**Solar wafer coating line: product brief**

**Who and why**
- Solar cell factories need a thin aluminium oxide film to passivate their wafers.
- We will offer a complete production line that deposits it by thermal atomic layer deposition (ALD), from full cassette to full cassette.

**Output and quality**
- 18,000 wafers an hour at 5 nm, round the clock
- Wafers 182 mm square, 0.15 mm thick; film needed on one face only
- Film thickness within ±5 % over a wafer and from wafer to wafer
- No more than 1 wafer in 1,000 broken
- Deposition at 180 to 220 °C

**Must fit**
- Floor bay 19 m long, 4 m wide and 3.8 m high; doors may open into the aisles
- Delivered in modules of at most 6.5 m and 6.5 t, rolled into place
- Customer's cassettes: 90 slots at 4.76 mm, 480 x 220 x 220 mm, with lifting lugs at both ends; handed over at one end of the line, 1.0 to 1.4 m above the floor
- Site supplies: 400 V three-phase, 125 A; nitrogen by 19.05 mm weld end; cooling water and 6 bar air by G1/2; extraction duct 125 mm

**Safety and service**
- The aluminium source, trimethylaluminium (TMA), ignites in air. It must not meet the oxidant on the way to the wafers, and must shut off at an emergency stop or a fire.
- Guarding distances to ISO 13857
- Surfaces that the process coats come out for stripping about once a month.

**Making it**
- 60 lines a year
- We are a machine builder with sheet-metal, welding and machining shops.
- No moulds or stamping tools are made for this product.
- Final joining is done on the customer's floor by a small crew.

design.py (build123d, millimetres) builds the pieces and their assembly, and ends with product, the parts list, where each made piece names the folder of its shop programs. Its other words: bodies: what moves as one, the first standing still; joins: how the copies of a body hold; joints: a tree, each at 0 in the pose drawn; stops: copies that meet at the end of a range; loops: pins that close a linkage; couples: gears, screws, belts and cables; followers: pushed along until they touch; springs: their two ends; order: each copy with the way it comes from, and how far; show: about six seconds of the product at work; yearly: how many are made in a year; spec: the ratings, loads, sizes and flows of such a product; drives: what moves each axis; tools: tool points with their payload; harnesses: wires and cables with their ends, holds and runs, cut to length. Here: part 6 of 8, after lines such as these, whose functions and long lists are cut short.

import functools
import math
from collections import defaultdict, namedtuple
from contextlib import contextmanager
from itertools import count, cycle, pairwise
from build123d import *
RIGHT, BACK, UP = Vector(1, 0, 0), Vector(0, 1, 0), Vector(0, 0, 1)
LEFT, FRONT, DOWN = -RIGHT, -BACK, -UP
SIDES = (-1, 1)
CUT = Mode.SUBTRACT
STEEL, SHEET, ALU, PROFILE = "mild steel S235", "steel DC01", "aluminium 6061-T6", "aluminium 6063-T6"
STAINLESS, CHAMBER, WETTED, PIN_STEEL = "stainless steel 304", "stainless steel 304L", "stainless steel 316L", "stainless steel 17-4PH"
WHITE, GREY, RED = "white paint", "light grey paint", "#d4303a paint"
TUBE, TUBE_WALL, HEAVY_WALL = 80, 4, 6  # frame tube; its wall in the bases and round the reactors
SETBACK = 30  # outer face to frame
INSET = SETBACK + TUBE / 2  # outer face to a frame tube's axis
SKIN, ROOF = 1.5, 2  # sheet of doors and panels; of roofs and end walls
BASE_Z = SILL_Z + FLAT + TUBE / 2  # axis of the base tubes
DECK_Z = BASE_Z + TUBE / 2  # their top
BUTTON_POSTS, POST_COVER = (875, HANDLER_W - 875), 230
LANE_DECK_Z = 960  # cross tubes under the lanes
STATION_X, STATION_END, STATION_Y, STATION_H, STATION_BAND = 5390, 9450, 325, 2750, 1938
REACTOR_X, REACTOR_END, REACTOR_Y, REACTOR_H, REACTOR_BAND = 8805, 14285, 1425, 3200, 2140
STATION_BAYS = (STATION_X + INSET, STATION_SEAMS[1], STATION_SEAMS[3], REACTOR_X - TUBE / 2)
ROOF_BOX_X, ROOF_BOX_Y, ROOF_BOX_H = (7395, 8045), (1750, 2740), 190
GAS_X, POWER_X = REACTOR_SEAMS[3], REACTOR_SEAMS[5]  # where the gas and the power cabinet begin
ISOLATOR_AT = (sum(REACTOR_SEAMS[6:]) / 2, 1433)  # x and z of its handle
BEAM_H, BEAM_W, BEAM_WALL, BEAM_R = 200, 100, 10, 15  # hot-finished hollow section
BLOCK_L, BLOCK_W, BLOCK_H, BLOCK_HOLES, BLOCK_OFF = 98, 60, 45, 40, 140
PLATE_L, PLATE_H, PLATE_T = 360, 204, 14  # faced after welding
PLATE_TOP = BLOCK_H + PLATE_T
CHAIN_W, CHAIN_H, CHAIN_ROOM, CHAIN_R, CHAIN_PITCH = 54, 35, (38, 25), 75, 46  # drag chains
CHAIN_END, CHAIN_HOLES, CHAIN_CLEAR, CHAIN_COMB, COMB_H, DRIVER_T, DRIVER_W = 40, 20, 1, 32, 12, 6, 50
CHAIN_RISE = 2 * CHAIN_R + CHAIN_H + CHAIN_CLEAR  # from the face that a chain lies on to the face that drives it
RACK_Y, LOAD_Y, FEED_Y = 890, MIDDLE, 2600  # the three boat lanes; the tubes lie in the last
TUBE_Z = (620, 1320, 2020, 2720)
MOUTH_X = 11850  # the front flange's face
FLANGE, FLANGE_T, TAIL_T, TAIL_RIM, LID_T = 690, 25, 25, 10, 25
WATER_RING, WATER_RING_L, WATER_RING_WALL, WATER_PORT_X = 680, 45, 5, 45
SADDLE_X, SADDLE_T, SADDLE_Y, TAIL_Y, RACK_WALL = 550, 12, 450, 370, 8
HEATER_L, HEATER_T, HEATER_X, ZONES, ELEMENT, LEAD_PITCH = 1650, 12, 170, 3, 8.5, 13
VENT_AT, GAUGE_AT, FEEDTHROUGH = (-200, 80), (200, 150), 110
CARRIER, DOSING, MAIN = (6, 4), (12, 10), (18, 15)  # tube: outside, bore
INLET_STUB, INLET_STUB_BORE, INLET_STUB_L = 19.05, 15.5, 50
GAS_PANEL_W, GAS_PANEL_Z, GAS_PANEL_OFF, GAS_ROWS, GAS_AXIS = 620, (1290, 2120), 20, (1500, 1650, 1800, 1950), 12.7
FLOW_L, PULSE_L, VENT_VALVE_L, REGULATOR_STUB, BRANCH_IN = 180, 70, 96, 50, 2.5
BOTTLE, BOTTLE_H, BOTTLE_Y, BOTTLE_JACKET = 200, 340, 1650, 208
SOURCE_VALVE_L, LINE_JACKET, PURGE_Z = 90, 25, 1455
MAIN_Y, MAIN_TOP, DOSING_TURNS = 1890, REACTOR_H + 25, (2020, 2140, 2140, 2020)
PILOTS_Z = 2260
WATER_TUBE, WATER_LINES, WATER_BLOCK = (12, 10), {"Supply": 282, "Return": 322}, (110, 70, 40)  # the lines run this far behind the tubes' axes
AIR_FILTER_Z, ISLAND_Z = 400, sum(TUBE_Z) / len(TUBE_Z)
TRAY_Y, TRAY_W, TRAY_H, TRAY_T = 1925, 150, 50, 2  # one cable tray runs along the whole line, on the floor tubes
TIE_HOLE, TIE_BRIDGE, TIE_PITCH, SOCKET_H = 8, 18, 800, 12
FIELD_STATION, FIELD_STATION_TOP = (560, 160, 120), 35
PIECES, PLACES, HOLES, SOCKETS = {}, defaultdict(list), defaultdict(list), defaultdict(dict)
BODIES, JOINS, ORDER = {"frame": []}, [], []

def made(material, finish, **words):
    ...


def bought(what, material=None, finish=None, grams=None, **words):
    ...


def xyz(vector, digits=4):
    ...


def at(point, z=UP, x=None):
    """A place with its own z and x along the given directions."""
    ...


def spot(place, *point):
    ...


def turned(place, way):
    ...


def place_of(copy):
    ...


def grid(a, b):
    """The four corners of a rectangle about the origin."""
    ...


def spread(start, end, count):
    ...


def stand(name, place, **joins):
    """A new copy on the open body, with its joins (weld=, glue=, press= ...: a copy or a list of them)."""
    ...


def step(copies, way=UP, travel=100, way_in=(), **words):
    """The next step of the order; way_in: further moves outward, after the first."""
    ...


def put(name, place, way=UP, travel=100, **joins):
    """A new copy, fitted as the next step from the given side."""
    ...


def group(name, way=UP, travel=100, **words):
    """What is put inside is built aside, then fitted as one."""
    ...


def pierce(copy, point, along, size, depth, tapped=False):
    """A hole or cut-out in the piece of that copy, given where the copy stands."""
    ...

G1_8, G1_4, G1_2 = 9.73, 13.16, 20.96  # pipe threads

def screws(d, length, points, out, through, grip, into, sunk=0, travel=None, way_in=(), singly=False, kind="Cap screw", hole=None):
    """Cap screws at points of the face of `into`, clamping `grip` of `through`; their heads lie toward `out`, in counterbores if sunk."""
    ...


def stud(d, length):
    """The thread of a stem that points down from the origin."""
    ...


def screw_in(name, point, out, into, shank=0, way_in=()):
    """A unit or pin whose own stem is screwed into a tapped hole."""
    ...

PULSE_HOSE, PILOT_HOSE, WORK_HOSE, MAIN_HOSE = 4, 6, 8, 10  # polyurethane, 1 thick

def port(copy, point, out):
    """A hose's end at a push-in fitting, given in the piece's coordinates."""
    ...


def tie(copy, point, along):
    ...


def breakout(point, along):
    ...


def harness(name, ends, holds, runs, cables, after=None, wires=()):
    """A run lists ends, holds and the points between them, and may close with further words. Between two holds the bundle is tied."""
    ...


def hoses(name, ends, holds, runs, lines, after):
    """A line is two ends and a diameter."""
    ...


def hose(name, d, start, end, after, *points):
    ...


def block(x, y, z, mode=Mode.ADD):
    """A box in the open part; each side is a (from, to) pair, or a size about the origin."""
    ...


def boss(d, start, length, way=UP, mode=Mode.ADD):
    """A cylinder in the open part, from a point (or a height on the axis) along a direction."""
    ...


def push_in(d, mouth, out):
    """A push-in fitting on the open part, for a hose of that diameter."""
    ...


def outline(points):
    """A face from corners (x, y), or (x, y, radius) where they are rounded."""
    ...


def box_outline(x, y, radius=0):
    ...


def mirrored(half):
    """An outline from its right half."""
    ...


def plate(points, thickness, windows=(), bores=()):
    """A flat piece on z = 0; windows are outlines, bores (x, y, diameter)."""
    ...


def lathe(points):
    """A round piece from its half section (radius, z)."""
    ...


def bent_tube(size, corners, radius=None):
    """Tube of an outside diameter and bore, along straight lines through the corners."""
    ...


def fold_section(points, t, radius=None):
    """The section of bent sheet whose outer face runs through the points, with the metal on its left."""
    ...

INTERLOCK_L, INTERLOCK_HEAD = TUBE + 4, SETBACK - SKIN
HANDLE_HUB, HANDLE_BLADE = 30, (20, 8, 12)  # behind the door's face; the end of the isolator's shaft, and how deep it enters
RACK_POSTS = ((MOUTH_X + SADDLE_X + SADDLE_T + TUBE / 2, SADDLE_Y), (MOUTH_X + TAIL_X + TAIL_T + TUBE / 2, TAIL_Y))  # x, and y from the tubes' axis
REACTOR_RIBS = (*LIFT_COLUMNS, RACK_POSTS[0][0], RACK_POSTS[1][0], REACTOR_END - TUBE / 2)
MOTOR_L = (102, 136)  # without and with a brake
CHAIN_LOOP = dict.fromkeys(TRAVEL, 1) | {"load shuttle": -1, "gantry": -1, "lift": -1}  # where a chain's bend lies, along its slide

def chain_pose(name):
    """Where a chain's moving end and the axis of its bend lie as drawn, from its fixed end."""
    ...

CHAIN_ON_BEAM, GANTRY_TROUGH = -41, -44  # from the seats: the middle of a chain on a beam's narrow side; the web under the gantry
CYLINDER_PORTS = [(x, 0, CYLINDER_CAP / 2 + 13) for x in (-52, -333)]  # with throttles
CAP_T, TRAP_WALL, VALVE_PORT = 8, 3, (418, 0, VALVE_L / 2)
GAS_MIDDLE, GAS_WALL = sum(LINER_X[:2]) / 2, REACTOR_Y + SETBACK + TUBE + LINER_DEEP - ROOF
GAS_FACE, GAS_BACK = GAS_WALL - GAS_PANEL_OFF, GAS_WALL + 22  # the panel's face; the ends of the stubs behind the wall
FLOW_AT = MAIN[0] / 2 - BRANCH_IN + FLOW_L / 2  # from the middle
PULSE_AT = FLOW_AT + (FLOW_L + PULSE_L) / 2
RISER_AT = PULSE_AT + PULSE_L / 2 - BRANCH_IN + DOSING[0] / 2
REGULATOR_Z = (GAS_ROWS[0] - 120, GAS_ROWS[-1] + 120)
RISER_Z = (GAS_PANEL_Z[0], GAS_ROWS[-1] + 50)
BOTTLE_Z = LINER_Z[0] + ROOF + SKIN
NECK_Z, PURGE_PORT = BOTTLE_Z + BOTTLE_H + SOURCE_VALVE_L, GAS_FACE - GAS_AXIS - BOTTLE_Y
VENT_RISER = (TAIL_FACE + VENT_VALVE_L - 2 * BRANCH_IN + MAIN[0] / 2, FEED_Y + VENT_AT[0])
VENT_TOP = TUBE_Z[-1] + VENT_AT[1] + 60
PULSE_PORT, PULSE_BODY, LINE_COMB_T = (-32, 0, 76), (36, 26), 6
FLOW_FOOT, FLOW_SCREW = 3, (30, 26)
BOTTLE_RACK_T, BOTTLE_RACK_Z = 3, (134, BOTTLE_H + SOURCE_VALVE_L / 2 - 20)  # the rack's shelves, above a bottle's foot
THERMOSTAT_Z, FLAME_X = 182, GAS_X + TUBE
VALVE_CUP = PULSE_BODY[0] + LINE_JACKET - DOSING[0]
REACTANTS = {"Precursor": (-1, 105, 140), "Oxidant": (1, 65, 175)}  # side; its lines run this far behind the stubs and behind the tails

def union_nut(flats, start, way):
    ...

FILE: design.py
def fit_gas_panel(liner):
    """Gives the header, the regulators, and the pulse valves and the riser of each reactant."""
    valves, risers = defaultdict(list), {}
    with group("gas panel", FRONT):
        panel = put("Gas panel", Pos(GAS_MIDDLE, GAS_FACE, GAS_PANEL_Z[0]))
        header = put("Nitrogen header", Pos(GAS_MIDDLE, GAS_FACE - GAS_AXIS, REGULATOR_Z[0] + REGULATOR_STUB), FRONT)
        regulators = [put("Gas regulator", at((GAS_MIDDLE, GAS_FACE, z), FRONT, way), FRONT, weld=header) for z, way in zip(REGULATOR_Z, (RIGHT, LEFT))]
        for reactant, (side, *_) in REACTANTS.items():
            rows = [at((GAS_MIDDLE, GAS_FACE, z), FRONT, RIGHT * side) for z in GAS_ROWS]
            for row in rows:
                pierce(header, spot(row, 0, 0, GAS_AXIS), RIGHT * side, CARRIER[0], MAIN[0])
                meter = put("Flow controller", row * Pos(FLOW_AT, 0, 0), RIGHT * side, weld=header)
                screws(4, 8, [spot(row, FLOW_AT + k * FLOW_SCREW[0], k * FLOW_SCREW[1], 0) for k in SIDES], FRONT, meter, FLOW_FOOT, panel)
                valves[reactant].append(put("Pulse valve", row * Pos(PULSE_AT, 0, 0), FRONT, weld=meter))
            axis = Pos(GAS_MIDDLE + side * RISER_AT, GAS_FACE - GAS_AXIS, 0)
            risers[reactant] = put("Reactant riser", axis * Pos(0, 0, RISER_Z[0]) * Rot(0, 0, 90 + 90 * side), RIGHT * side, weld=valves[reactant])
            for z in GAS_ROWS:
                pierce(risers[reactant], spot(axis, 0, 0, z), LEFT * side, CARRIER[0], DOSING[0])
            put("Line sensor", axis * Pos(0, 0, RISER_Z[1]), weld=risers[reactant])
    for unit in (*regulators, *valves["Precursor"], *valves["Oxidant"]):
        for sheet, jacket in ((panel, (LINE_JACKET + 3, VALVE_CUP + 3)), (liner, LINE_JACKET + 1)):
            pierce(sheet, place_of(unit).position, BACK, 20 if unit in regulators else jacket, GAS_PANEL_OFF + ROOF)
    screws(4, 8, [(GAS_MIDDLE + x, GAS_WALL, sum(GAS_PANEL_Z) / 2 + z) for x, z in grid(GAS_PANEL_W + 36, 700)], FRONT, panel, ROOF, liner)
    return header, regulators, valves, risers


def fit_gas(cabinet, tails):
    """Gives the pulse valves of each reactant."""
    liner = cabinet["liners"][0]
    header, (vent_regulator, main_regulator), valves, risers = fit_gas_panel(liner)
    rack, heated = put("Bottle rack", Pos(GAS_MIDDLE, BOTTLE_Y, BOTTLE_Z), FRONT, 400, weld=liner), []
    for reactant, (side, *_) in REACTANTS.items():
        x = GAS_MIDDLE + side * RISER_AT
        pierce(header, (GAS_MIDDLE, GAS_FACE - GAS_AXIS, PURGE_Z), RIGHT * side, CARRIER[0], MAIN[0])
        purge = stand("Purge line", at((GAS_MIDDLE, GAS_FACE - GAS_AXIS, 0), UP, RIGHT * side), weld=header)
        step([purge], RIGHT * side, 20, [xyz(FRONT * 150), xyz(DOWN * 320)])
        neck = stand("Bottle neck", Pos(x, 0, 0), weld=risers[reactant])
        step([neck], FRONT, 50, [xyz(DOWN * 200)])
        source = put("Source valve", Pos(x, BOTTLE_Y, NECK_Z - SOURCE_VALVE_L), FRONT, weld=[neck, purge])
        screws(6, 16, [(x + k * 9, BOTTLE_Y + 65 + k * 15, BOTTLE_Z + BOTTLE_RACK_Z[1]) for k in SIDES], DOWN, rack, BOTTLE_RACK_T, source, hole=7)
        heated += [neck, risers[reactant]]
        with group(f"{reactant.lower()} bottle", FRONT):
            pan = put("Spill tray", at((x, BOTTLE_Y, BOTTLE_Z - SKIN), FRONT), rests=liner)
            bottle = put("Source bottle", Pos(x, BOTTLE_Y, BOTTLE_Z), rests=pan, weld=source)
        step([stand("Bottle strap", Pos(x, BOTTLE_Y, BOTTLE_Z + BOTTLE_RACK_Z[0] + BOTTLE_RACK_T), clamp=[bottle, rack])], in_place="opened")
    pierce(cabinet["roof"], (GAS_MIDDLE, MAIN_Y, REACTOR_H), DOWN, 20, ROOF)
    inlet = put("Nitrogen inlet", Pos(GAS_MIDDLE, 0, 0), DOWN, 70, weld=main_regulator)
    put("Inlet stub", Pos(GAS_MIDDLE, MAIN_Y, MAIN_TOP - INLET_STUB_L), weld=inlet)
    for tube in (cabinet["gas_tube"], cabinet["tops"][0]):
        screw_in("Flame detector", (FLAME_X, REACTOR_Y + INSET, place_of(tube).position.Z - TUBE / 2), DOWN, tube)
    vents = []
    for tail in tails:
        face = place_of(tail) * Pos(0, 0, TAIL_T)
        put("Vacuum gauge", face * Pos(*GAUGE_AT, 0), RIGHT, weld=tail)
        vents.append(put("Vent valve", face * Pos(*VENT_AT, 0), RIGHT, weld=tail))
    vent = put("Vent line", Pos(), RIGHT, weld=[vent_regulator, *vents])
    for z in TUBE_Z:
        pierce(vent, (*VENT_RISER, z + VENT_AT[1]), LEFT, DOSING[0], MAIN[0])
    put("Relief valve", Pos(*VENT_RISER, VENT_TOP), RIGHT, weld=vent)
    for reactant in REACTANTS:
        for number, ends in enumerate(zip(valves[reactant], tails), 1):
            heated.append(put(f"{reactant} line {number}", Pos(), RIGHT, weld=ends))
    step([stand("Line heater", Pos(), tie=heated)], in_place="wound")
    return valves


# ======== Cooling water. 4 l/min rise through the four rings in turn; each ring parts the flow in two halves
WATER_BLOCK_AT = Vector(REACTOR_END - TUBE, FEED_Y + sum(WATER_LINES.values()) / 2, BASE_Z + 15)
WATER_X, WATER_PITCH, WATER_THREAD = WATER_BLOCK_AT.X - WATER_BLOCK[2] / 2, WATER_LINES["Return"] - WATER_LINES["Supply"], 16
PROBE_HOLE, PORT_CORE = 8, (19, 20)  # the tap drill of a port, and its depth
CLIP_AXIS, CLIP_SCREW, CLIP_T = TAIL_Y - TUBE / 2 - WATER_LINES["Return"], 16, 2


def water_way(number):
    """From a tube's axis to its ring's outlet; the inlet lies opposite."""
    return (UP + FRONT * SIDES[number % 2]).normalized()


def water_run(line):
    """From the lowest or the highest ring, along the tubes and down to the water block."""
    number, side = (1, -1) if line == "Supply" else (len(TUBE_Z), 1)
    centre, out = Vector(MOUTH_X + WATER_PORT_X, FEED_Y, TUBE_Z[number - 1]), water_way(number) * side
    turn = centre + out * (WATER_LINES[line] / out.Y)
    return [centre + out * WATER_RING / 2, turn, Vector(WATER_X, turn.Y, turn.Z), Vector(WATER_X, turn.Y, WATER_BLOCK_AT.Z + WATER_BLOCK[1] / 2)]


def link_run():
    """About the point between two tubes."""
    half, mouth = (TUBE_Z[1] - TUBE_Z[0]) / 2, WATER_RING / 2 * math.sqrt(0.5)
    return [(0, mouth, mouth - half), (0, half, 0), (0, mouth, half - mouth)]


@made(CHAMBER, "stainless")
def make_water_link():
    return bent_tube(WATER_TUBE, link_run())


@made(CHAMBER, "stainless")
def make_supply_water_line():
    return bent_tube(WATER_TUBE, water_run("Supply"))


@made(CHAMBER, "stainless")
def make_return_water_line():
    return bent_tube(WATER_TUBE, water_run("Return"))


@made(CHAMBER, "stainless")
def make_water_block():  # two ports G1/2
    length, height, deep = WATER_BLOCK
    with BuildPart() as part:
        block(length, height, (0, deep))
        for side in SIDES:
            with Locations(at((side * WATER_PITCH / 2, height / 2, deep / 2), BACK)):
                CounterBoreHole(WATER_TUBE[1] / 2, PORT_CORE[0] / 2, PORT_CORE[1])
    return part.part


@bought("thermal flow switch G1/4, 24 V, PNP, set to 4 l/min", WETTED, "stainless", 130, threads=stud(G1_4, 10))
def make_flow_switch():
    with BuildPart() as part:
        add(lathe([(0, -20), (2, -20), (2, -10), (G1_4 / 2, -10), (G1_4 / 2, 0), (11, 0), (11, 58), (6, 58), (6, 70), (0, 70)]))
        add(union_nut(24, (0, 0, 0), UP))
    return part.part


@bought("tube clip 12 with one foot", "PP", "black plastic", 6)
def make_tube_clip():
    r = WATER_TUBE[0] / 2
    with BuildPart() as part:
        block(16, 2 * (r + CLIP_T), (0, CLIP_AXIS + r + CLIP_T))
        block(16, (0, CLIP_SCREW + 8), (0, CLIP_T))
        block(16, 2 * r, (0, CLIP_AXIS), CUT)
        boss(2 * r, (-8, 0, CLIP_AXIS), 16, RIGHT, CUT)
    return part.part


def water_port(line):
    return (WATER_X, FEED_Y + WATER_LINES[line], WATER_BLOCK_AT.Z - WATER_BLOCK[1] / 2)


def fit_water(cabinet, rings):
    length, _, deep = WATER_BLOCK
    for number, (pair, levels) in enumerate(zip(pairwise(rings), pairwise(TUBE_Z)), 1):
        out = FRONT * SIDES[number % 2]
        put("Water link", at((MOUTH_X + WATER_PORT_X, FEED_Y, sum(levels) / 2), UP, out.cross(UP)), out, 40, weld=pair)
    seat = at(WATER_BLOCK_AT, LEFT)
    ports = put("Water block", seat, LEFT)
    screws(6, 16, [(seat.position.X, seat.position.Y + side * (length / 2 - 11), BASE_Z) for side in SIDES], LEFT, ports, 8, cabinet["floor"][-1], sunk=deep - 8)
    switch = screw_in("Flow switch", spot(seat, WATER_PITCH / 2, -12, deep), LEFT, ports, 10)
    pierce(ports, place_of(switch).position, RIGHT, PROBE_HOLE, deep / 2)
    for line, ring, clear, side in zip(WATER_LINES, (rings[0], rings[-1]), (BACK * 20, UP * 60), SIDES):
        pierce(ports, water_port(line), UP, G1_2, WATER_THREAD, tapped="for a made piece")
        pipe = stand(f"{line} water line", Pos(), weld=[ring, ports])
        step([pipe], path=[xyz(clear), (side * (REACTOR_END - MOUTH_X), 0, 0)])
    foot = at((RACK_POSTS[1][0], FEED_Y + TAIL_Y - TUBE / 2, water_run("Return")[1].Z), FRONT, LEFT)
    clip = put("Tube clip", foot, FRONT)
    screws(6, 16, [spot(foot, 0, CLIP_SCREW, 0)], FRONT, clip, CLIP_T, cabinet["rack"][1][1], travel=40)


# ======== Air at 6 bar. One valve island works the tubes' doors and gate valves, another the pulse valves
ISLAND, SLICE, PILOT_SLICE = (70, 220, 60), 18, 12
SLICES = spread(3.5 * SLICE, -3.5 * SLICE, 2 * len(TUBE_Z))  # door and gate valve of each tube, from below
DOOR_PORTS = [[(-ISLAND[0] / 2 - 13, y, z) for z in (14, 32)] for y in SLICES[::2]]
GATE_PORTS = [(0, y, ISLAND[2] + 13) for y in SLICES[1::2]]
ISLAND_IN, ISLAND_OUT, FILTER_OUT = (0, 4.7 * SLICE, ISLAND[2] + 13), (-ISLAND[0] / 2 - 13, -4.5 * SLICE, 23), (25, -53, 25)
PILOT_PORTS = {reactant: [(side * (k + 0.5) * PILOT_SLICE, -43, 24) for k in range(len(GAS_ROWS))] for reactant, (side, *_) in REACTANTS.items()}
PILOTS_IN, ROBOT_OUTLETS = (0, 0, -13), [(-48, side * 9, FILTER_OUT[2]) for side in SIDES]


@bought("air service unit with inlet G1/2: lockable shut-off valve, filter, regulator, gauge and pressure switch 24 V", "aluminium", "light grey plastic", 900)
def make_air_service_unit():
    with BuildPart() as part:
        block(70, (-70, 20), (0, 4))  # bracket
        block((-35, 95), (-20, 20), (4, 50))
        block((15, 35), (-40, -20), (15, 35))
        push_in(MAIN_HOSE, FILTER_OUT, FRONT)
        boss(36, (-10, 20, 27), 85, BACK)  # bowl
        boss(28, (-10, -20, 32), 26, FRONT)  # knob
        boss(38, (-10, 0, 50), 16)  # gauge
        block((60, 84), 12, (50, 66))  # shut-off
        boss(G1_2, (72, 20, 27), 26, FRONT, CUT)
        boss(8, (72, 0, FILTER_OUT[2]), 100, LEFT, CUT)
        boss(7, (-26, -13, FILTER_OUT[2]), 26, BACK, CUT)
        for mouth in ROBOT_OUTLETS:
            push_in(WORK_HOSE, mouth, LEFT)
            boss(5, mouth, 22, RIGHT, CUT)
        boss(7, FILTER_OUT, -FILTER_OUT[1], BACK, CUT)
    return part.part


@bought("valve island, four 5/3 and four 3/2 solenoid valves, 24 V 12 W, fieldbus, with silencers", "aluminium", "light grey plastic", 1600)
def make_valve_island():
    w, length, h = ISLAND
    with BuildPart() as part:
        block(w, length + 20, (0, 6))
        block(w, length - 30, (0, h))
        with Locations([(0, y + SLICE / 2, h) for y in (*SLICES, SLICES[-1] - SLICE)]):
            Box(w, 1, 30, mode=CUT)
        for mouth in (mouth for pair in DOOR_PORTS for mouth in pair):
            push_in(WORK_HOSE, mouth, LEFT)
        for mouth in GATE_PORTS:
            push_in(PILOT_HOSE, mouth, UP)
        push_in(MAIN_HOSE, ISLAND_IN, UP)
        push_in(PILOT_HOSE, ISLAND_OUT, LEFT)
    return part.part


@bought("pilot valve island, eight fast 3/2 solenoid valves, 24 V 2 W each, D-sub 9", "aluminium", "light grey plastic", 520)
def make_pilot_island():
    count = len(REACTANTS) * len(GAS_ROWS)
    with BuildPart() as part:
        block(count * PILOT_SLICE + 44, 60, (0, 4))
        block(count * PILOT_SLICE + 16, 60, (0, 32))
        with Locations((0, 0, 42)), GridLocations(PILOT_SLICE, 0, count, 1):
            Box(PILOT_SLICE - 1, 54, 20)
        for mouth in (mouth for row in PILOT_PORTS.values() for mouth in row):
            push_in(PULSE_HOSE, mouth, FRONT)
        push_in(PILOT_HOSE, PILOTS_IN, DOWN)
    return part.part


TIE_BAR, TIE_BAR_OFF, TIE_BAR_Z = 10, 30, (560, 2880)
TIE_BAR_RUN = [(0, -RACK_WALL, TIE_BAR_Z[0]), (0, TIE_BAR_OFF, TIE_BAR_Z[0]), (0, TIE_BAR_OFF, TIE_BAR_Z[1]), (0, -RACK_WALL, TIE_BAR_Z[1])]


@made(STEEL, WHITE)
def make_tie_bar():
    """Hoses are tied to it; its ends are welded into holes of a post."""
    return bent_tube((TIE_BAR, 0), TIE_BAR_RUN, 1.5 * TIE_BAR)


def fit_tie_bar(post, out):
    """Gives a function that ties a bundle of some diameter to the bar at a height, running away from the valve island."""
    foot = Vector(*xyz(place_of(post).position)[:2]) + out * TUBE / 2
    for z in TIE_BAR_Z:
        pierce(post, foot + UP * z, -out, TIE_BAR, RACK_WALL)
    bar = put("Tie bar", at(foot, UP, out.cross(UP)), out, weld=post)
    return lambda z, d: tie(bar, foot + out * (TIE_BAR_OFF + (TIE_BAR + d) / 2) + UP * z, UP if z > ISLAND_Z else DOWN)


def fit_line_carriers(cabinet):
    """Gives the ties of the front saddle post and of the rear tail post."""
    (saddle_post, _), tail_posts = cabinet["rack"]
    put("Line comb", at((RACK_POSTS[1][0] - LINE_COMB_T / 2, 0, 0), RIGHT), RIGHT, weld=tail_posts[0])
    return fit_tie_bar(saddle_post, RIGHT), fit_tie_bar(tail_posts[1], BACK)


def lay_door_air(island, pilots, cylinders, tie_at):
    """Between the middle tubes to the front, then up and down the saddle post."""
    x = RACK_POSTS[0][0] + TUBE / 2
    ends = {"supply": port(island, ISLAND_OUT, LEFT), "pilots": port(pilots, PILOTS_IN, DOWN)}
    holds = {"fan": breakout((x + 23, FEED_Y + 200, ISLAND_Z), FRONT), "fork": breakout((x + 44, FEED_Y - 330, ISLAND_Z), FRONT)}
    holds |= {f"tie {number}": tie_at(z + (60 if z > ISLAND_Z else 230), 2 * WORK_HOSE) for number, z in enumerate(TUBE_Z, 1)}
    runs = [["supply", "fan", "fork", "tie 3", "tie 4"], ["fork", "tie 2", "tie 1"], ["tie 3", (x, FEED_Y - 550, PILOTS_Z), "pilots"]]
    lines = [("supply", "pilots", PILOT_HOSE)]
    for number, (cylinder, valve) in enumerate(zip(cylinders, DOOR_PORTS), 1):
        for job, start, end in zip(("shut", "open"), valve, CYLINDER_PORTS):
            near, far = f"valve {job} {number}", f"door {job} {number}"
            ends |= {near: port(island, start, LEFT), far: port(cylinder, end, UP)}
            runs += [[near, "fan"], [f"tie {number}", spot(place_of(cylinder), 135, 0, 165), spot(place_of(cylinder), end[0] + 60, 0, 160), far]]
            lines.append((near, far, WORK_HOSE))
    hoses("door air", ends, holds, runs, lines, pilots)


def lay_valve_air(source, island, valves, tie_at):
    """To the rear tail post, and along it to the gate valves and the service unit."""
    ends = {"service unit": port(source, FILTER_OUT, FRONT), "supply": port(island, ISLAND_IN, UP)}
    holds = {"fan": breakout(spot(place_of(island), 0, 0, 300), RIGHT), "fork": breakout((RACK_POSTS[1][0] - 130, FEED_Y + SADDLE_Y, ISLAND_Z), RIGHT)}
    runs = [["supply", "fan", "fork", "tie 2", "tie 1", "service unit"], ["fork", "tie 3", "tie 4"]]
    lines = [("service unit", "supply", MAIN_HOSE)]
    for number, (valve, start, z) in enumerate(zip(valves, GATE_PORTS, TUBE_Z), 1):
        near, far = f"valve {number}", f"gate {number}"
        holds[f"tie {number}"] = tie_at(z + math.copysign(170, ISLAND_Z - z), (16, 16, 12, 6)[number - 1])
        ends |= {near: port(island, start, UP), far: port(valve, VALVE_PORT, RIGHT)}
        runs += [[near, "fan"], [f"tie {number}", far]]
        lines.append((near, far, PILOT_HOSE))
    hoses("valve air", ends, holds, runs, lines, source)


def fit_air(cabinet, front_ties, rear_ties, cylinders, gate_valves, pulse_valves):
    (_, rear_post), (_, tail_post) = cabinet["rack"]
    liner = cabinet["liners"][0]
    seat = at((RACK_POSTS[0][0] + TUBE / 2, FEED_Y + SADDLE_Y, ISLAND_Z), RIGHT)
    island = put("Valve island", seat, BACK)
    screws(6, 16, [spot(seat, 0, side * ISLAND[1] / 2, 0) for side in SIDES], RIGHT, island, 6, rear_post)
    seat = at((RACK_POSTS[1][0], FEED_Y + TAIL_Y + TUBE / 2, AIR_FILTER_Z), BACK)
    source = put("Air service unit", seat, BACK)
    screws(6, 16, [spot(seat, x, -60, 0) for x in (-20, 5)], BACK, source, 4, tail_post)
    seat = at((GAS_MIDDLE, GAS_WALL, PILOTS_Z), FRONT)
    pilots = put("Pilot island", seat, FRONT)
    pierce(liner, seat.position, BACK, PILOT_HOSE + 6, ROOF)
    screws(4, 8, [spot(seat, side * (len(GAS_ROWS) * PILOT_SLICE + 15), 0, 0) for side in SIDES], FRONT, pilots, 4, liner, travel=60)
    lay_valve_air(source, island, gate_valves, rear_ties)
    lay_door_air(island, pilots, cylinders, front_ties)
    for reactant, mouths in PILOT_PORTS.items():
        for number, (mouth, valve) in enumerate(zip(mouths, pulse_valves[reactant]), 1):
            lane = spot(place_of(valve), PULSE_PORT[0] - 54 + 7 * number, 0, PULSE_PORT[2])  # between flow controllers and valves
            hose(f"{reactant.lower()} pulse air {number}", PULSE_HOSE, port(pilots, mouth, FRONT), port(valve, PULSE_PORT, LEFT), pilots,
                 (lane.X, lane.Y, REGULATOR_Z[1]), lane + UP * 50)


# ======== Electrics: the units
POWER_MIDDLE, POWER_PLATE_W, POWER_PLATE_Z, POWER_PLATE_T, POWER_PLATE_OFF, POWER_PLATE_LIP = 13460, 1300, (560, 2060), 3, 25, 30
POWER_FACE = GAS_WALL - POWER_PLATE_OFF
POWER_ROWS, DUCT_Z, DUCT, DUCT_X, TOP_HAT, TOP_HAT_X = (680, 1050, 1480, 1900), (850, 1240, 1720), 80, (13040, 13700), (35, 15), (13050, 14105)
RISER_X, FINGER_PITCH = DUCT_X[0] - DUCT / 2, 25
CIRCUITS = (*(f"tube {number}" for number in (1, 2, 3, 4)), "front pump", "rear pump", "robot 1", "robot 2", "station", "handler", "servo drive")
POLE, TERMINAL_GROUP, SIGNAL_GROUP, INFEED_W, CLAMP_Z, THERMOCOUPLE_Z = 18, 44, 100, 90, 40, 22  # wires enter the units this far from the plate
BREAKERS_W, STRIP_W = 3 * POLE * len(CIRCUITS) + INFEED_W, TERMINAL_GROUP * (len(CIRCUITS) - 1) + 2 * SIGNAL_GROUP
RAIL_UNITS = {  # row, middles, width, height, depth
    "Terminal strip": (0, (13380,), STRIP_W, 70, 55),
    "Breaker row": (1, (13410,), BREAKERS_W, 90, 60),
    "Main contactor": (1, (13850,), 120, 170, 170),
    "Main isolator": (2, ISOLATOR_AT[:1], 140, 160, 100),
    "Heater controller": (2, (13130, 13290, 13450, 13610), 140, 190, 150),
    "Power supply": (3, (13115,), 110, 124, 135),
    "Safety relay": (3, (13210,), 45, 100, 120),
    "Line controller": (3, (13475,), 460, 100, 85)}
BOARD, BOARD_T, BOARD_X, BOARD_OFF, CARRIER_LIP, HEADER_PITCH = (160, 72), 1.6, 13830, 26, 2, 3.81
PULSES = [f"{reactant}{tube}" for tube in (1, 2, 3, 4) for reactant in ("TMA", "OX")]
BOARD_HEADERS = {  # J1 to J3: the middle, and the nets of the pins
    "supply": ((-62, 25), ("+24V", "0V", "FEED", "ENABLED")),
    "requests": ((12, 25), (*(f"ASK_{name}" for name in PULSES), "FEED")),
    "pilots": ((12, -25), (*(f"VALVE_{name}" for name in PULSES), "ENABLED"))}
SERVO_DRIVE, SERVO_DRIVE_AT = (92, 274, 230), (12880, 800)
ENTRY, ENTRY_AT, GLAND, GLAND_BORE = (900, 80), (13350, 290), 63, 44
MAINS_AT, PUMP_CABLES_AT, GAS_CABLES_AT = Vector(REACTOR_END, 1690, 1930), Vector(REACTOR_END, 2400, 260), Vector(POWER_X - 5 - ROOF, 1690, 2200)
HEATER_CABLE_AT = Vector(14030, GAS_WALL, 450)  # under the line heater's own supply
TRAY_X = {"Handler": (40, 3800), "Link": (3805, 5475), "Station": (5480, REACTOR_X - 5), "Reactor": (REACTOR_X + 5, REACTOR_RIBS[3] + TUBE / 2)}
EARTH_AT, EARTH_STRAP_Z = Vector(REACTOR_END - TUBE, REACTOR_Y + INSET, 1600), 1800
ROBOT_CONTROLLER, ROBOT_CONTROLLER_X, STATION_DRIVES_Y = (440, 440, 270), 5990, 780


@made("galvanised steel DX51D", "zinc steel")
def make_mounting_plate():
    half, back = POWER_PLATE_W / 2, POWER_PLATE_OFF - POWER_PLATE_T
    with BuildPart() as part:
        extrude(fold_section(mirrored([(-half - POWER_PLATE_LIP, back), (-half, back), (-half, 0)]), POWER_PLATE_T), amount=POWER_PLATE_Z[1] - POWER_PLATE_Z[0])
    return part.part

@bought("top-hat rail 35 x 15, EN 60715", "steel", "zinc steel", 700)
def make_top_hat_rail():
    w, h = TOP_HAT
    with BuildPart() as part:
        extrude(Plane.YZ * outline(mirrored([(13.5, 0), (13.5, h - 1.5), (w / 2, h - 1.5), (w / 2, h), (12, h), (12, 1.5)])), amount=TOP_HAT_X[1] - TOP_HAT_X[0])
    return part.part


def slotted_duct(length):
    with BuildPart() as part:
        block(length, DUCT, (0, DUCT))
        block(length, DUCT - 4, (2, DUCT - 2), CUT)
        with Locations((0, 0, DUCT / 2 + 2)), GridLocations(FINGER_PITCH, 0, int(length / FINGER_PITCH) - 1, 1):
            Box(FINGER_PITCH / 2, DUCT, DUCT - 24, mode=CUT)
    return part.part


@bought("slotted wiring duct 80 x 80 with cover, self-adhesive", "PVC", "light grey plastic", 500)
def make_wiring_duct():
    return slotted_duct(DUCT_X[1] - DUCT_X[0])


@bought("slotted wiring duct 80 x 80 with cover, self-adhesive, long", "PVC", "light grey plastic", 720)
def make_riser_duct():
    return slotted_duct(DUCT_Z[-1] - DUCT_Z[0] + DUCT)


def rail_case(name, slices=1):
    """The housing of a unit that sits on a rail, in the open part. Gives its depth."""
    w, h, deep = RAIL_UNITS[name][2:]
    block(w, h, (TOP_HAT[1] - 5, deep))
    block(w, TOP_HAT[0], (0, TOP_HAT[1]), CUT)
    if slices > 1:
        with Locations((0, 0, deep)), GridLocations(w / slices, 0, slices - 1, 1):
            Box(0.6, h, 4, mode=CUT)
    return deep


@bought("spring terminal strip with rail clamp: ten groups of five 6 mm2 with N and PE bridged, 150 signal terminals in tiers, 24 type K pairs, RJ45 coupler", "PA6 V0", "light grey plastic", 1900)
def make_terminal_strip():
    with BuildPart() as part:
        deep = rail_case("Terminal strip", 40)
        block(STRIP_W, 10, (deep - 5, deep), CUT)  # bridge channel
    return part.part


@bought("two busbar sets 125 A, each with its infeed, and rail clamp, 400 V: four three-pole circuit breakers C20 on one, seven C16 on the other", "PA6 V0", "light grey plastic", 4600)
def make_breaker_row():
    with BuildPart() as part:
        deep = rail_case("Breaker row")
        with Locations((-INFEED_W / 2, 0, deep)), GridLocations(3 * POLE, 0, len(CIRCUITS), 1):
            Box(3 * POLE - 1, 45, 36)
            Box(3 * POLE - 8, 8, 56)
    return part.part


@bought("three-pole contactor 115 A with mirror contact and rail clamp, coil 24 V 6 W", "PA6 V0", "dark grey plastic", 3600)
def make_main_contactor():
    with BuildPart() as part:
        deep = rail_case("Main contactor", 3)
        block(60, 70, (deep - 2, deep + 8))
    return part.part


@bought("four-pole main breaker and isolator 125 A, 400 V, with rotary drive and shaft to the door, earth terminal, fused 6 A tap and rail clamp", "PA6 V0", "dark grey plastic", 2900)
def make_main_isolator():
    w, h, entered = HANDLE_BLADE
    tip = POWER_FACE - REACTOR_Y - HANDLE_HUB + entered
    with BuildPart() as part:
        deep = rail_case("Main isolator", 4)
        with Locations((0, ISOLATOR_AT[1] - POWER_ROWS[2])):
            boss(60, deep - 2, 40)
            block(h, h, (deep, tip))
            block(w, h, (tip - entered, tip))
    return part.part


@bought("three-zone solid-state heater controller 3 x 20 A, 400 V, with fuses, three type K inputs, a separate over-temperature cut-out with three more, fieldbus and rail clamp", "aluminium", "dark grey plastic", 2400)
def make_heater_controller():
    with BuildPart() as part:
        deep = rail_case("Heater controller", ZONES)
        with Locations((0, 0, deep - 50)), GridLocations(14, 0, 9, 1):  # the heat sink's air ways
            Box(9, RAIL_UNITS["Heater controller"][3], 40, mode=CUT)
    return part.part


@bought("power supply 400 V to 24 V 40 A with electronic fuses and rail clamp", "aluminium", "aluminium", 1500)
def make_power_supply():
    with BuildPart() as part:
        rail_case("Power supply", 2)
    return part.part


@bought("two-channel safety relay 24 V 3 W with rail clamp", "PA6 V0", "yellow plastic", 300)
def make_safety_relay():
    with BuildPart() as part:
        rail_case("Safety relay")
    return part.part


@bought("programmable controller 24 V 40 W with fieldbus, safety, analogue and digital slices and rail clamp", "PC V0", "light grey plastic", 2300)
def make_line_controller():
    with BuildPart() as part:
        rail_case("Line controller", 20)
    return part.part


@made("FR4", "green")
def make_valve_interlock_board():
    return plate(box_outline(*BOARD), BOARD_T)


@bought("board carrier 72 with rail clamp and a clamp clip at each end of its grooves", "PVC", "light grey plastic", 110)
def make_board_carrier():
    length, w = BOARD
    with BuildPart() as part:
        block(length + 6, w + 6, (TOP_HAT[1] - 5, BOARD_OFF + 5))
        block(length + 6, TOP_HAT[0], (0, TOP_HAT[1]), CUT)
        block(length + 6, w - 2 * CARRIER_LIP, (TOP_HAT[1] + 3, BOARD_OFF + 5), CUT)
        block(length + 6, w + 0.2, (BOARD_OFF, BOARD_OFF + BOARD_T), CUT)
    return part.part


@bought("two-axis servo drive 400 V, 3 kW and 0.4 kW, with safe torque off and brake outputs", "aluminium", "dark grey plastic", 5500)
def make_servo_drive():
    w, h, deep = SERVO_DRIVE
    with BuildPart() as part:
        block(w, h + 44, (0, 6))
        block(w, h, (0, deep))
        block(w - 30, (h / 2 - 60, h / 2 - 20), (deep - 1, deep), CUT)
    return part.part


@bought("field station IP67, 400 V: six servo drives to 0.4 kW with safe torque off, 24 V 20 A supply, 24 safe and plain ports, safety fieldbus", "aluminium", "dark grey paint", 11500)
def make_field_station():
    length, h, deep = FIELD_STATION
    tall = (FIELD_STATION_TOP - h, FIELD_STATION_TOP)
    with BuildPart() as part:
        block(length, tall, (0, 8))
        block(length - 50, tall, (0, deep))
        with Locations((0, sum(tall) / 2, deep)), GridLocations(56, 0, 8, 1):
            Box(1, h, 6, mode=CUT)
    return part.part


@bought("compact robot controller 400 V 3 kW with six servo drives and safe stop", "painted steel", "light grey paint", 28000)
def make_robot_controller():
    length, w, h = ROBOT_CONTROLLER
    with BuildPart() as part:
        extrude(outline(box_outline(length, w, 8)), amount=h)
        with Locations([(-length / 2, 0, z) for z in spread(h - 80, h - 20, 6)]):  # louvres
            Box(6, w - 80, 6, mode=CUT)
    return part.part


@bought("fan filter unit 600 x 900, HEPA H14, 850 m3/h, EC fan 24 V 48 W", "aluminium", "aluminium", 17000)
def make_fan_filter_unit():
    top = ROOF_BOX_H - 30
    with BuildPart() as part:
        block(600, 900, (0, top))
        block(510, 720, (0, 4), CUT)
        boss(320, top, 20, DOWN, CUT)
        boss(100, top, 20, DOWN)
    return part.part


@bought("split brush cable entry 900 x 80 with clamp lugs", "PA6 V0", "black plastic", 380)
def make_cable_entry():
    w, h = ENTRY
    with BuildPart() as part:
        block(w + 20, h + 20, (0, 4))
        block(w, h, (-8, 0))
        extrude(outline(box_outline(w - 8, h - 8, 8)), amount=8, both=True, mode=CUT)
    return part.part


@bought("split cable gland 63 with sealing insert and clamp nut", "PA6 V0", "light grey plastic", 110)
def make_cable_gland():
    return lathe([(GLAND_BORE / 2, -16), (GLAND / 2, -16), (GLAND / 2, 0), (37, 0), (37, 8), (32, 8), (32, 24, 6), (GLAND_BORE / 2, 24)])


def cable_tray(name):
    length = TRAY_X[name][1] - TRAY_X[name][0]
    with BuildPart() as part:
        extrude(Plane.YZ * fold_section(mirrored([(-TRAY_W / 2, TRAY_H), (-TRAY_W / 2, 0)]), TRAY_T), amount=length)
    return part.part


def tray_entry(name):
    length = TRAY_X[name][1] - TRAY_X[name][0]
    return bought(f"cable tray {TRAY_W} x {TRAY_H} x {length:.0f}", "steel", GREY, round(3.8 * length))


@tray_entry("Handler")
def make_handler_cable_tray():
    return cable_tray("Handler")


@tray_entry("Link")
def make_link_cable_tray():
    return cable_tray("Link")


@tray_entry("Station")
def make_station_cable_tray():
    return cable_tray("Station")


@tray_entry("Reactor")
def make_reactor_cable_tray():
    return cable_tray("Reactor")


def upright(point, out):
    """The place of a unit on an upright face."""
    return at(point, out, UP.cross(out))


def on_plate(x, z):
    return upright((x, POWER_FACE, z), FRONT)


def fit_tray(name, tubes):
    return put(f"{name} cable tray", Pos(TRAY_X[name][0], TRAY_Y, DECK_Z), weld=tubes)


def fit_link_tray(tubes):
    bridge = stand("Link cable tray", Pos(TRAY_X["Link"][0], TRAY_Y, DECK_Z))
    step([bridge], UP, TRAY_H + 10, [(0, 100, 0), (-200, 0, 0), (0, 60, 0), (0, 0, -TRAY_H)])
    for end, side, tube in zip(TRAY_X["Link"], SIDES, tubes):
        screws(6, 16, [(end - side * 15, TRAY_Y, DECK_Z)], UP, bridge, TRAY_T, tube, travel=2 * TRAY_H)


def fit_gland(wall, point, out):
    pierce(wall, point - out * ROOF, out, GLAND, 2 * ROOF)
    step([stand("Cable gland", at(point + out * ROOF * (out == RIGHT), out), clamp=wall)], out, 100, [(0, 0, 100)])


def fit_field_station(tube, y, out):
    axis = place_of(tube).position
    seat = upright(Vector(axis.X, y, axis.Z) + out * TUBE / 2, out)
    unit = put("Field station", seat, out)
    screws(8, 25, [spot(seat, side * (FIELD_STATION[0] / 2 - 12), 0, 0) for side in SIDES], out, unit, 8, tube)


def fit_station_electrics(cabinet):
    fit_tray("Station", cabinet["floor"][1:])
    for y in BUTTON_POSTS:
        put("Robot controller", Pos(ROBOT_CONTROLLER_X, y, place_of("Station pan-1").position.Z + ROOF), rests="Station pan-1")
    carrier = put("Frame stub", at((STATION_BAYS[1], STATION_Y + SETBACK + TUBE, LANE_DECK_Z), BACK), BACK, weld=cabinet["posts"][1])
    fit_field_station(carrier, STATION_DRIVES_Y, RIGHT)


def fit_power_cabinet(cabinet):
    gas_liner, liner = cabinet["liners"]
    with group("mounting plate", FRONT):
        base = put("Mounting plate", Pos(POWER_MIDDLE, POWER_FACE, POWER_PLATE_Z[0]))
        rails = [put("Top hat rail", on_plate(TOP_HAT_X[0], z), FRONT, weld=base) for z in POWER_ROWS]
        riser = put("Riser duct", on_plate(RISER_X, (DUCT_Z[0] + DUCT_Z[-1]) / 2) * Rot(0, 0, 90), FRONT, glue=base)
        for z in DUCT_Z:
            put("Wiring duct", on_plate(sum(DUCT_X) / 2, z), FRONT, glue=base)
            pierce(riser, (DUCT_X[0], POWER_FACE - DUCT / 2, z), LEFT, (DUCT - 4, DUCT - 10), 2)
        for name, (row, middles, *_) in RAIL_UNITS.items():
            for x in middles:
                put(name, on_plate(x, POWER_ROWS[row]), FRONT, clamp=rails[row])
        put("Power supply", on_plate(HEATER_CABLE_AT.X, POWER_ROWS[1]), FRONT, clamp=rails[1])
        seat = on_plate(BOARD_X, POWER_ROWS[-1])
        put("Valve interlock board", seat * Pos(0, 0, BOARD_OFF), RIGHT, BOARD[0] + 10, clamp=put("Board carrier", seat, FRONT, clamp=rails[-1]))
        seat = on_plate(*SERVO_DRIVE_AT)
        screws(6, 16, [spot(seat, 0, side * (SERVO_DRIVE[1] / 2 + 12), 0) for side in SIDES], FRONT, put("Servo drive", seat, FRONT), 6, base)
    lips = grid(POWER_PLATE_W + POWER_PLATE_LIP + 4, POWER_PLATE_Z[1] - POWER_PLATE_Z[0] - 200)
    screws(6, 16, [(POWER_MIDDLE + x, GAS_WALL, sum(POWER_PLATE_Z) / 2 + z) for x, z in lips], BACK, liner, ROOF, base, hole=7)  # ISO 273 coarse
    mouth = upright((ENTRY_AT[0], GAS_WALL, ENTRY_AT[1]), FRONT)
    pierce(liner, mouth.position, BACK, ENTRY, ROOF)
    put("Cable entry", mouth, FRONT, clamp=liner)
    pierce(liner, GAS_CABLES_AT, RIGHT, GLAND + 2, 20)
    pierce(liner, MAINS_AT, LEFT, GLAND + 2, TUBE)
    fit_gland(gas_liner, GAS_CABLES_AT, LEFT)
    fit_gland(liner, HEATER_CABLE_AT, FRONT)
    cabinet["earth screw"], = screws(8, 12, [EARTH_AT], LEFT, None, 2, cabinet["posts"][0][-1])


# ======== Electrics: cables and how they are held
Cable = namedtuple("Cable", "kind d amps cores", defaults=((),))  # a core is a net and a colour; ready-made cables list none
PHASES = (("L1", "brown"), ("L2", "black"), ("L3", "grey"))
NEUTRAL, EARTH, PLUS, MINUS = ("N", "blue"), ("PE", "green-yellow"), ("+24V", "brown"), ("0V", "blue")
FOUR_CORES = (PLUS, ("A", "white"), MINUS, ("B", "black"))
SENSOR_CABLE = Cable("4x0.25 cable", 4.4, 0.5, FOUR_CORES)
SUPPLY_CABLE = Cable("4x0.75 cable", 6, 2, FOUR_CORES)
JACKET_CABLE = Cable("2x0.75 cable", 5.4, 2.5, (PLUS, MINUS))
LINE_HEATER_CABLE = Cable("2x10 cable", 14, 34, (PLUS, MINUS))
THERMOCOUPLE_CABLE = Cable("screened type K extension cable, six pairs", 7, 0.01)
TYPE_K_PAIRS = tuple((f"K{k}{pole}", colour) for k in range(1, 2 * ZONES + 1) for pole, colour in (("+", "green"), ("-", "white")))
SYSTEM_CABLE = Cable("50x0.14 system cable", 10, 0.3)
PILOT_CABLE = Cable("9x0.25 cable", 6, 0.4, tuple(zip(BOARD_HEADERS["pilots"][1], ("white", "brown", "green", "yellow", "grey", "pink", "blue", "red", "black"))))
BUS_CABLE = Cable("Cat5e flexible cable", 5.5, 0.1)
FEED_CABLE = Cable("5x2.5 cable", 10.6, 6, (*PHASES, NEUTRAL, EARTH))
HEATER_CABLE = Cable("5x6 cable", 14.8, 17.4, FEED_CABLE.cores)
MAINS_CABLE = Cable("5x70 cable", 43, 100, FEED_CABLE.cores)
SMALL_SERVO_CABLE = Cable("4x0.5 screened servo chain cable with brake and encoder pairs", 7.5, 1.5)
SERVO_CABLE = Cable("4x0.75 screened servo chain cable with brake and encoder pairs", 9, 3)
LIFT_CABLE = Cable("4x1.5 screened servo cable with brake and encoder pairs", 12, 7)
ROBOT_CABLE = Cable("screened robot cable, six motors, encoders and tool signals", 18, 8)
AIR_LINE = Cable(f"PU hose {WORK_HOSE}x{WORK_HOSE - 2}", WORK_HOSE, 0)
LOOM_Y, FEED_LOOM_Y = (TRAY_Y + side * TRAY_W / 4 for side in SIDES)  # a cabinet's own cables lie in front of those that pass through it


def nearest(name, point):
    """The copy that stands nearest to a point, of those whose name begins so."""
    return min((copy for body in BODIES.values() for copy in body if copy.startswith(name)), key=lambda copy: (place_of(copy).position - Vector(point)).length)


def carried_by(body, name):
    return next(copy for copy in BODIES[body] if name in copy)


def terminal(copy, by, point, out, pitch=None, **ways):
    """A cable's end on a unit; the point and the directions are the piece's."""
    place = place_of(copy)
    end = {"on": copy, "by": by, "at": xyz(spot(place, point)), **{word: xyz(turned(place, way)) for word, way in {"out": out, **ways}.items()}}
    return end | ({"pitch": pitch} if pitch else {})


def plug(copy, size, foot, out, **ways):
    """A round plug; its socket is added to the piece."""
    SOCKETS[copy.rpartition("-")[0]][xyz(foot), xyz(out)] = size
    return terminal(copy, f"M{size}", Vector(foot) + out * SOCKET_H, out, **ways) | {"keyed": "numbered sleeves"}


def clamps(copy, x, side, pitch=5, by="ferrule", deep=CLAMP_Z):
    """A row of terminals in the top (1) or the underside (-1) of a unit on a rail."""
    return terminal(copy, by, (x, side * RAIL_UNITS[copy.rpartition("-")[0]][3] / 2, deep), BACK * side, pitch * (by == "ferrule"), row=RIGHT)


def strip_clamps(circuit, side, deep=CLAMP_Z):
    """The bay's signals lie at the strip's left end and the tubes' at its right; between them the circuits, from right to left."""
    if circuit in CIRCUITS:
        return clamps("Terminal strip-1", STRIP_W / 2 - SIGNAL_GROUP - (CIRCUITS.index(circuit) + 0.5) * TERMINAL_GROUP, side, 8)
    return clamps("Terminal strip-1", SIDES[circuit == "tube signals"] * (STRIP_W - SIGNAL_GROUP - 20) / 2, side, 1.3, deep=deep)


def thermocouple_clamps(circuit, side):
    """The type K terminals lie in the tier behind a tube's power terminals."""
    return strip_clamps(circuit, side) | {"at": xyz(BACK * (CLAMP_Z - THERMOCOUPLE_Z) + strip_clamps(circuit, side)["at"]), "pitch": 3}


def header(name):
    return {"board": "Valve interlock board-1", "ref": f"J{list(BOARD_HEADERS).index(name) + 1}", "keyed": "coding pins"}


class Loom:
    """Cables that share their holds. Each hold hangs on the one before it, so that the loom branches like a tree.
    After a hold's or an end's own sizes may come points on the way to it."""

    def __init__(self, name, after=None):
        self.name, self.after, self.ends, self.holds, self.runs, self.cables = name, after, {}, {}, [], []
        self.before, self.off_face, self.across, self.pins = {}, {}, defaultdict(list), defaultdict(lambda: count(1))

    def __enter__(self):
        return self

    def __exit__(self, error, *_):
        if not error:
            for name, out in self.off_face.items():
                d = math.hypot(*self.across[name]) * (1.2 if len(self.across[name]) > 1 else 1)
                self.holds[name]["at"] = xyz(out * d / 2 + self.holds[name]["at"], 1)
            harness(self.name, self.ends, self.holds, self.runs, self.cables, self.after)

    def join(self, name, last, *way):
        self.before[name] = last
        if last:
            self.runs.append([last, *(point for point in way if not isinstance(point, dict)), name, *(words for words in way if isinstance(words, dict))])
        return name

    def hold(self, last, entry, *way, out=None):
        name = f"hold {len(self.holds) + 1}"
        self.holds[name] = entry
        if out:
            self.off_face[name] = out
        return self.join(name, last, *way)

    def fan(self, last, point, along, *way):
        return self.hold(last, breakout(point, along), *way)

    def tie(self, last, copy, point, along, out, *way):
        """A tie through two holes in the face that looks toward `out`."""
        for side in SIDES:
            pierce(copy, Vector(point) + along.cross(out) * (side * TIE_BRIDGE / 2), -out, TIE_HOLE, PLATE_T)
        return self.hold(last, tie(copy, point, along), *way, out=out)

    def ties(self, last, copy, origin, along, out, stops, *way):
        """A row of ties on the line through `origin`, at the given coordinates and between them. Gives those at the stops."""
        origin, found = Vector(origin) - along * Vector(origin).dot(along), []
        heading = along * math.copysign(1, stops[-1] - stops[0])
        found.append(last := self.tie(last, copy, origin + along * stops[0], heading, out, *way))
        for start, end in pairwise(stops):
            for before, here in pairwise(map(round, spread(start, end, math.ceil(abs(end - start) / TIE_PITCH) + 1))):
                last = self.tie(last, copy, origin + along * here, heading, out, {"cover": "ties", "cut": abs(here - before) + 2})
            found.append(last)
        return found

    def along(self, last, tube, out, stops, *way):
        """Ties along one face of a frame tube."""
        place = place_of(tube)
        return self.ties(last, tube, place.position + out * TUBE / 2, turned(place, UP), out, stops, *way)

    def in_tray(self, last, name, y, stops, *way):
        return self.ties(last, f"{name} cable tray-1", (0, y, DECK_Z + TRAY_T), RIGHT, UP, stops, *way)

    def chain(self, last, name, driver, point, out, *way):
        """From the strain relief of a slide's chain to a tie on the piece that drives it."""
        copy = f"{name.capitalize()} drag chain-1"
        place = place_of(copy)
        along, end = turned(place, RIGHT), spot(place.inverse(), point)
        length = 2 * chain_pose(name)[1] + CHAIN_COMB - end.X + math.pi * (end.Z - COMB_H) / 2
        last = self.tie(last, copy, spot(place, -CHAIN_COMB, 0, COMB_H), along, turned(place, UP), *way)
        bend = [spot(place, chain_pose(name)[1], 0, CHAIN_H / 2 + rise) for rise in (0, 2 * CHAIN_R)]
        inside = [*bend, spot(place, end.X + 150, 0, CHAIN_H / 2 + 2 * CHAIN_R)] * (name == "paddle")
        last = self.tie(last, driver, point, along, out, *inside, {"chain": True, "in": copy, "cut": round(length, -1)})
        if self.after == copy:  # the carriage comes later than the cable
            self.holds[last]["after"] = f"@{name} carriage"
        return last

    def on_door(self, last, unit, z):
        """In a loop past the hinge, to an adhesive mount on the door that carries the unit."""
        body = next(name for name, members in BODIES.items() if unit in members)
        leaf, x = BODIES[body][0], self.holds[last]["at"][0]
        away = RIGHT * math.copysign(1, place_of(leaf).position.X - x)
        point = Vector(x, place_of(leaf).position.Y + SKIN, z) + away * 85
        loop = point - away * 60 + (0, 25, -70)
        return self.hold(last, {"by": "tape", "on": leaf, "at": xyz(point), "along": xyz(away), "after": f"@{body}"}, loop, {"cover": "spiral"}, out=BACK)

    def across_door(self, last, x):
        """A further mount at the same height."""
        return self.hold(last, self.holds[last] | {"at": (x, *self.holds[last]["at"][1:])}, out=BACK)

    def turn_back(self, last, across):
        """The way of a cable that leaves a hold in a half circle."""
        point, ahead = (Vector(self.holds[last][key]) for key in ("at", "along"))
        return [point + ahead * 20 + (across * (1 - math.cos(turn)) + ahead * across.length * math.sin(turn)) / 2 for turn in (math.pi / 3, 2 * math.pi / 3, math.pi)]

    def end(self, name, last, entry, *way):
        self.ends[name] = entry
        return self.join(name, last, *way)

    def way_back(self, name):
        return [name, *self.way_back(self.before[name])] if name else []

    def connect(self, cable, start, end):
        near, far = self.way_back(start), self.way_back(end)
        for name in {*near} ^ {*far} | {next(name for name in near if name in far)}:
            self.across[name].append(cable.d)
        cores = [[net if (net, colour) in (NEUTRAL, EARTH, PLUS, MINUS, *PILOT_CABLE.cores) else f"{end} {net}", str(next(self.pins[start])), str(pin), colour, cable.amps * (net not in ("N", "PE"))]
                 for pin, (net, colour) in enumerate(cable.cores, 1)]
        self.cables.append({"kind": cable.kind, "d": cable.d, "from": start, "to": end, **({"cores": cores} if cores else {"amps": cable.amps})})

    def interlock(self, last, copy, tube, *way, tied=True):
        """Its barrel leaves the tube by a hole in the far wall. Gives the last hold and the end."""
        place = place_of(copy)
        inward, mouth = turned(place, DOWN), spot(place, 0, 0, -TUBE)
        ahead = RIGHT * math.copysign(1, mouth.X - self.holds[last]["at"][0])
        pierce(tube, mouth, -inward, TIE_HOLE, HEAVY_WALL)
        if tied:
            last, way = self.tie(last, tube, mouth - ahead * 130, ahead, inward, *way), ()
        else:
            way = way or [mouth - ahead * 95 + inward * 15 + UP * (TUBE / 2 + 12)]
        return last, self.end(copy.lower(), last, interlock_plug(copy, -ahead), *way)

    def slide_motor(self, last, name, *way):
        """Through a slide's chain to the motor on its carriage. Gives the last tie and the end."""
        motor, driver = carried_by(name, "motor"), carried_by(name, "Chain driver" if name in ("hoist", "paddle") else "Carriage plate")
        face, foot = place_of(carried_by(name, "Carriage plate")) * Pos(0, 0, -BLOCK_H), (0, 42, 70 + MOTOR_L[name == "hoist"])
        if driver.startswith("Chain"):
            top = BEAM_H / 2 + CHAIN_RISE + DRIVER_T
            last = self.chain(last, name, driver, spot(face, 0, top, CHAIN_ON_BEAM), turned(face, BACK), *way)
            if name == "paddle":  # down the carriage plate and out beside the motor
                return last, self.end(name, last, plug(motor, 17, foot, BACK, exit=DOWN), spot(face, -100, top + 30, 10), spot(face, -135, 150, 75), spot(face, -135, 20, 95))
            return last, self.end(name, last, plug(motor, 17, foot, BACK), spot(face, -110, top + 25, 40))
        last = self.chain(last, name, driver, spot(face, -85 if name == "gantry" else -102, PLATE_H / 2 - 22, PLATE_TOP), turned(face, UP), *way)
        return last, self.end(name, last, plug(motor, 17, foot, BACK, exit=DOWN if CHAIN_LOOP[name] < 0 else LEFT))


class FieldLoom(Loom):
    """Its cables hang from the ports of a field station."""

    def __init__(self, name, unit, after):
        super().__init__(name, after)
        self.unit, self.drives, self.ports = unit, count(), count()
        self.root = self.fan(None, spot(place_of(unit), 0, -440, 75), DOWN)

    def serve(self, cable, end):
        """The ports are taken from the middle outward."""
        size, k, pitch, deep = (17, next(self.drives), 60, 45) if "servo" in cable.kind else (12, next(self.ports), 21, 95)
        foot = (SIDES[k % 2] * (k // 2 + 0.5) * pitch, FIELD_STATION_TOP - FIELD_STATION[1], deep)
        self.connect(cable, self.end(f"{end} port", self.root, plug(self.unit, size, foot, FRONT)), end)


def fan_lead(copy, side):
    return terminal(copy, "lead", (side * 60, 40, -40), RIGHT * side)


def photocell_lead(point):
    return terminal(nearest("Lane photocell", point), "lead", (6, 0, 92), RIGHT)


def interlock_plug(copy, way):
    return terminal(copy, "M8", (0, 0, -INTERLOCK_L), DOWN, exit=turned(place_of(copy).inverse(), way))


def release_plug(copy):
    return plug(copy, 12, (0, -30, -45), DOWN, exit=FRONT)


def console_ends(loom, last, x):
    """Through a window in the door. Gives the ends of the screen's supply and bus, and of the buttons."""
    screen, buttons = (nearest(name, (x, 0, 0)) for name in ("Touch screen", "Console buttons"))
    last = loom.on_door(last, screen, CONSOLE_WINDOW_Z)
    leaf = loom.holds[last]["on"]
    window = Vector(x, place_of(leaf).position.Y, CONSOLE_WINDOW_Z)
    pierce(leaf, window, BACK, CONSOLE_WINDOW, SKIN)
    ends = {"screen": plug(screen, 12, (0, -90, -50), DOWN), "screen bus": plug(screen, 12, (0, -120, -50), DOWN), "console buttons": terminal(buttons, "lead", (0, 0, -24), DOWN)}
    return [loom.end(name, last, end, window + (-90, 45, 0)) for name, end in ends.items()]


CONSOLE_WINDOW, CONSOLE_WINDOW_Z, CONSOLE_CABLES = (100, 200), 1010, (SUPPLY_CABLE, BUS_CABLE, SENSOR_CABLE)
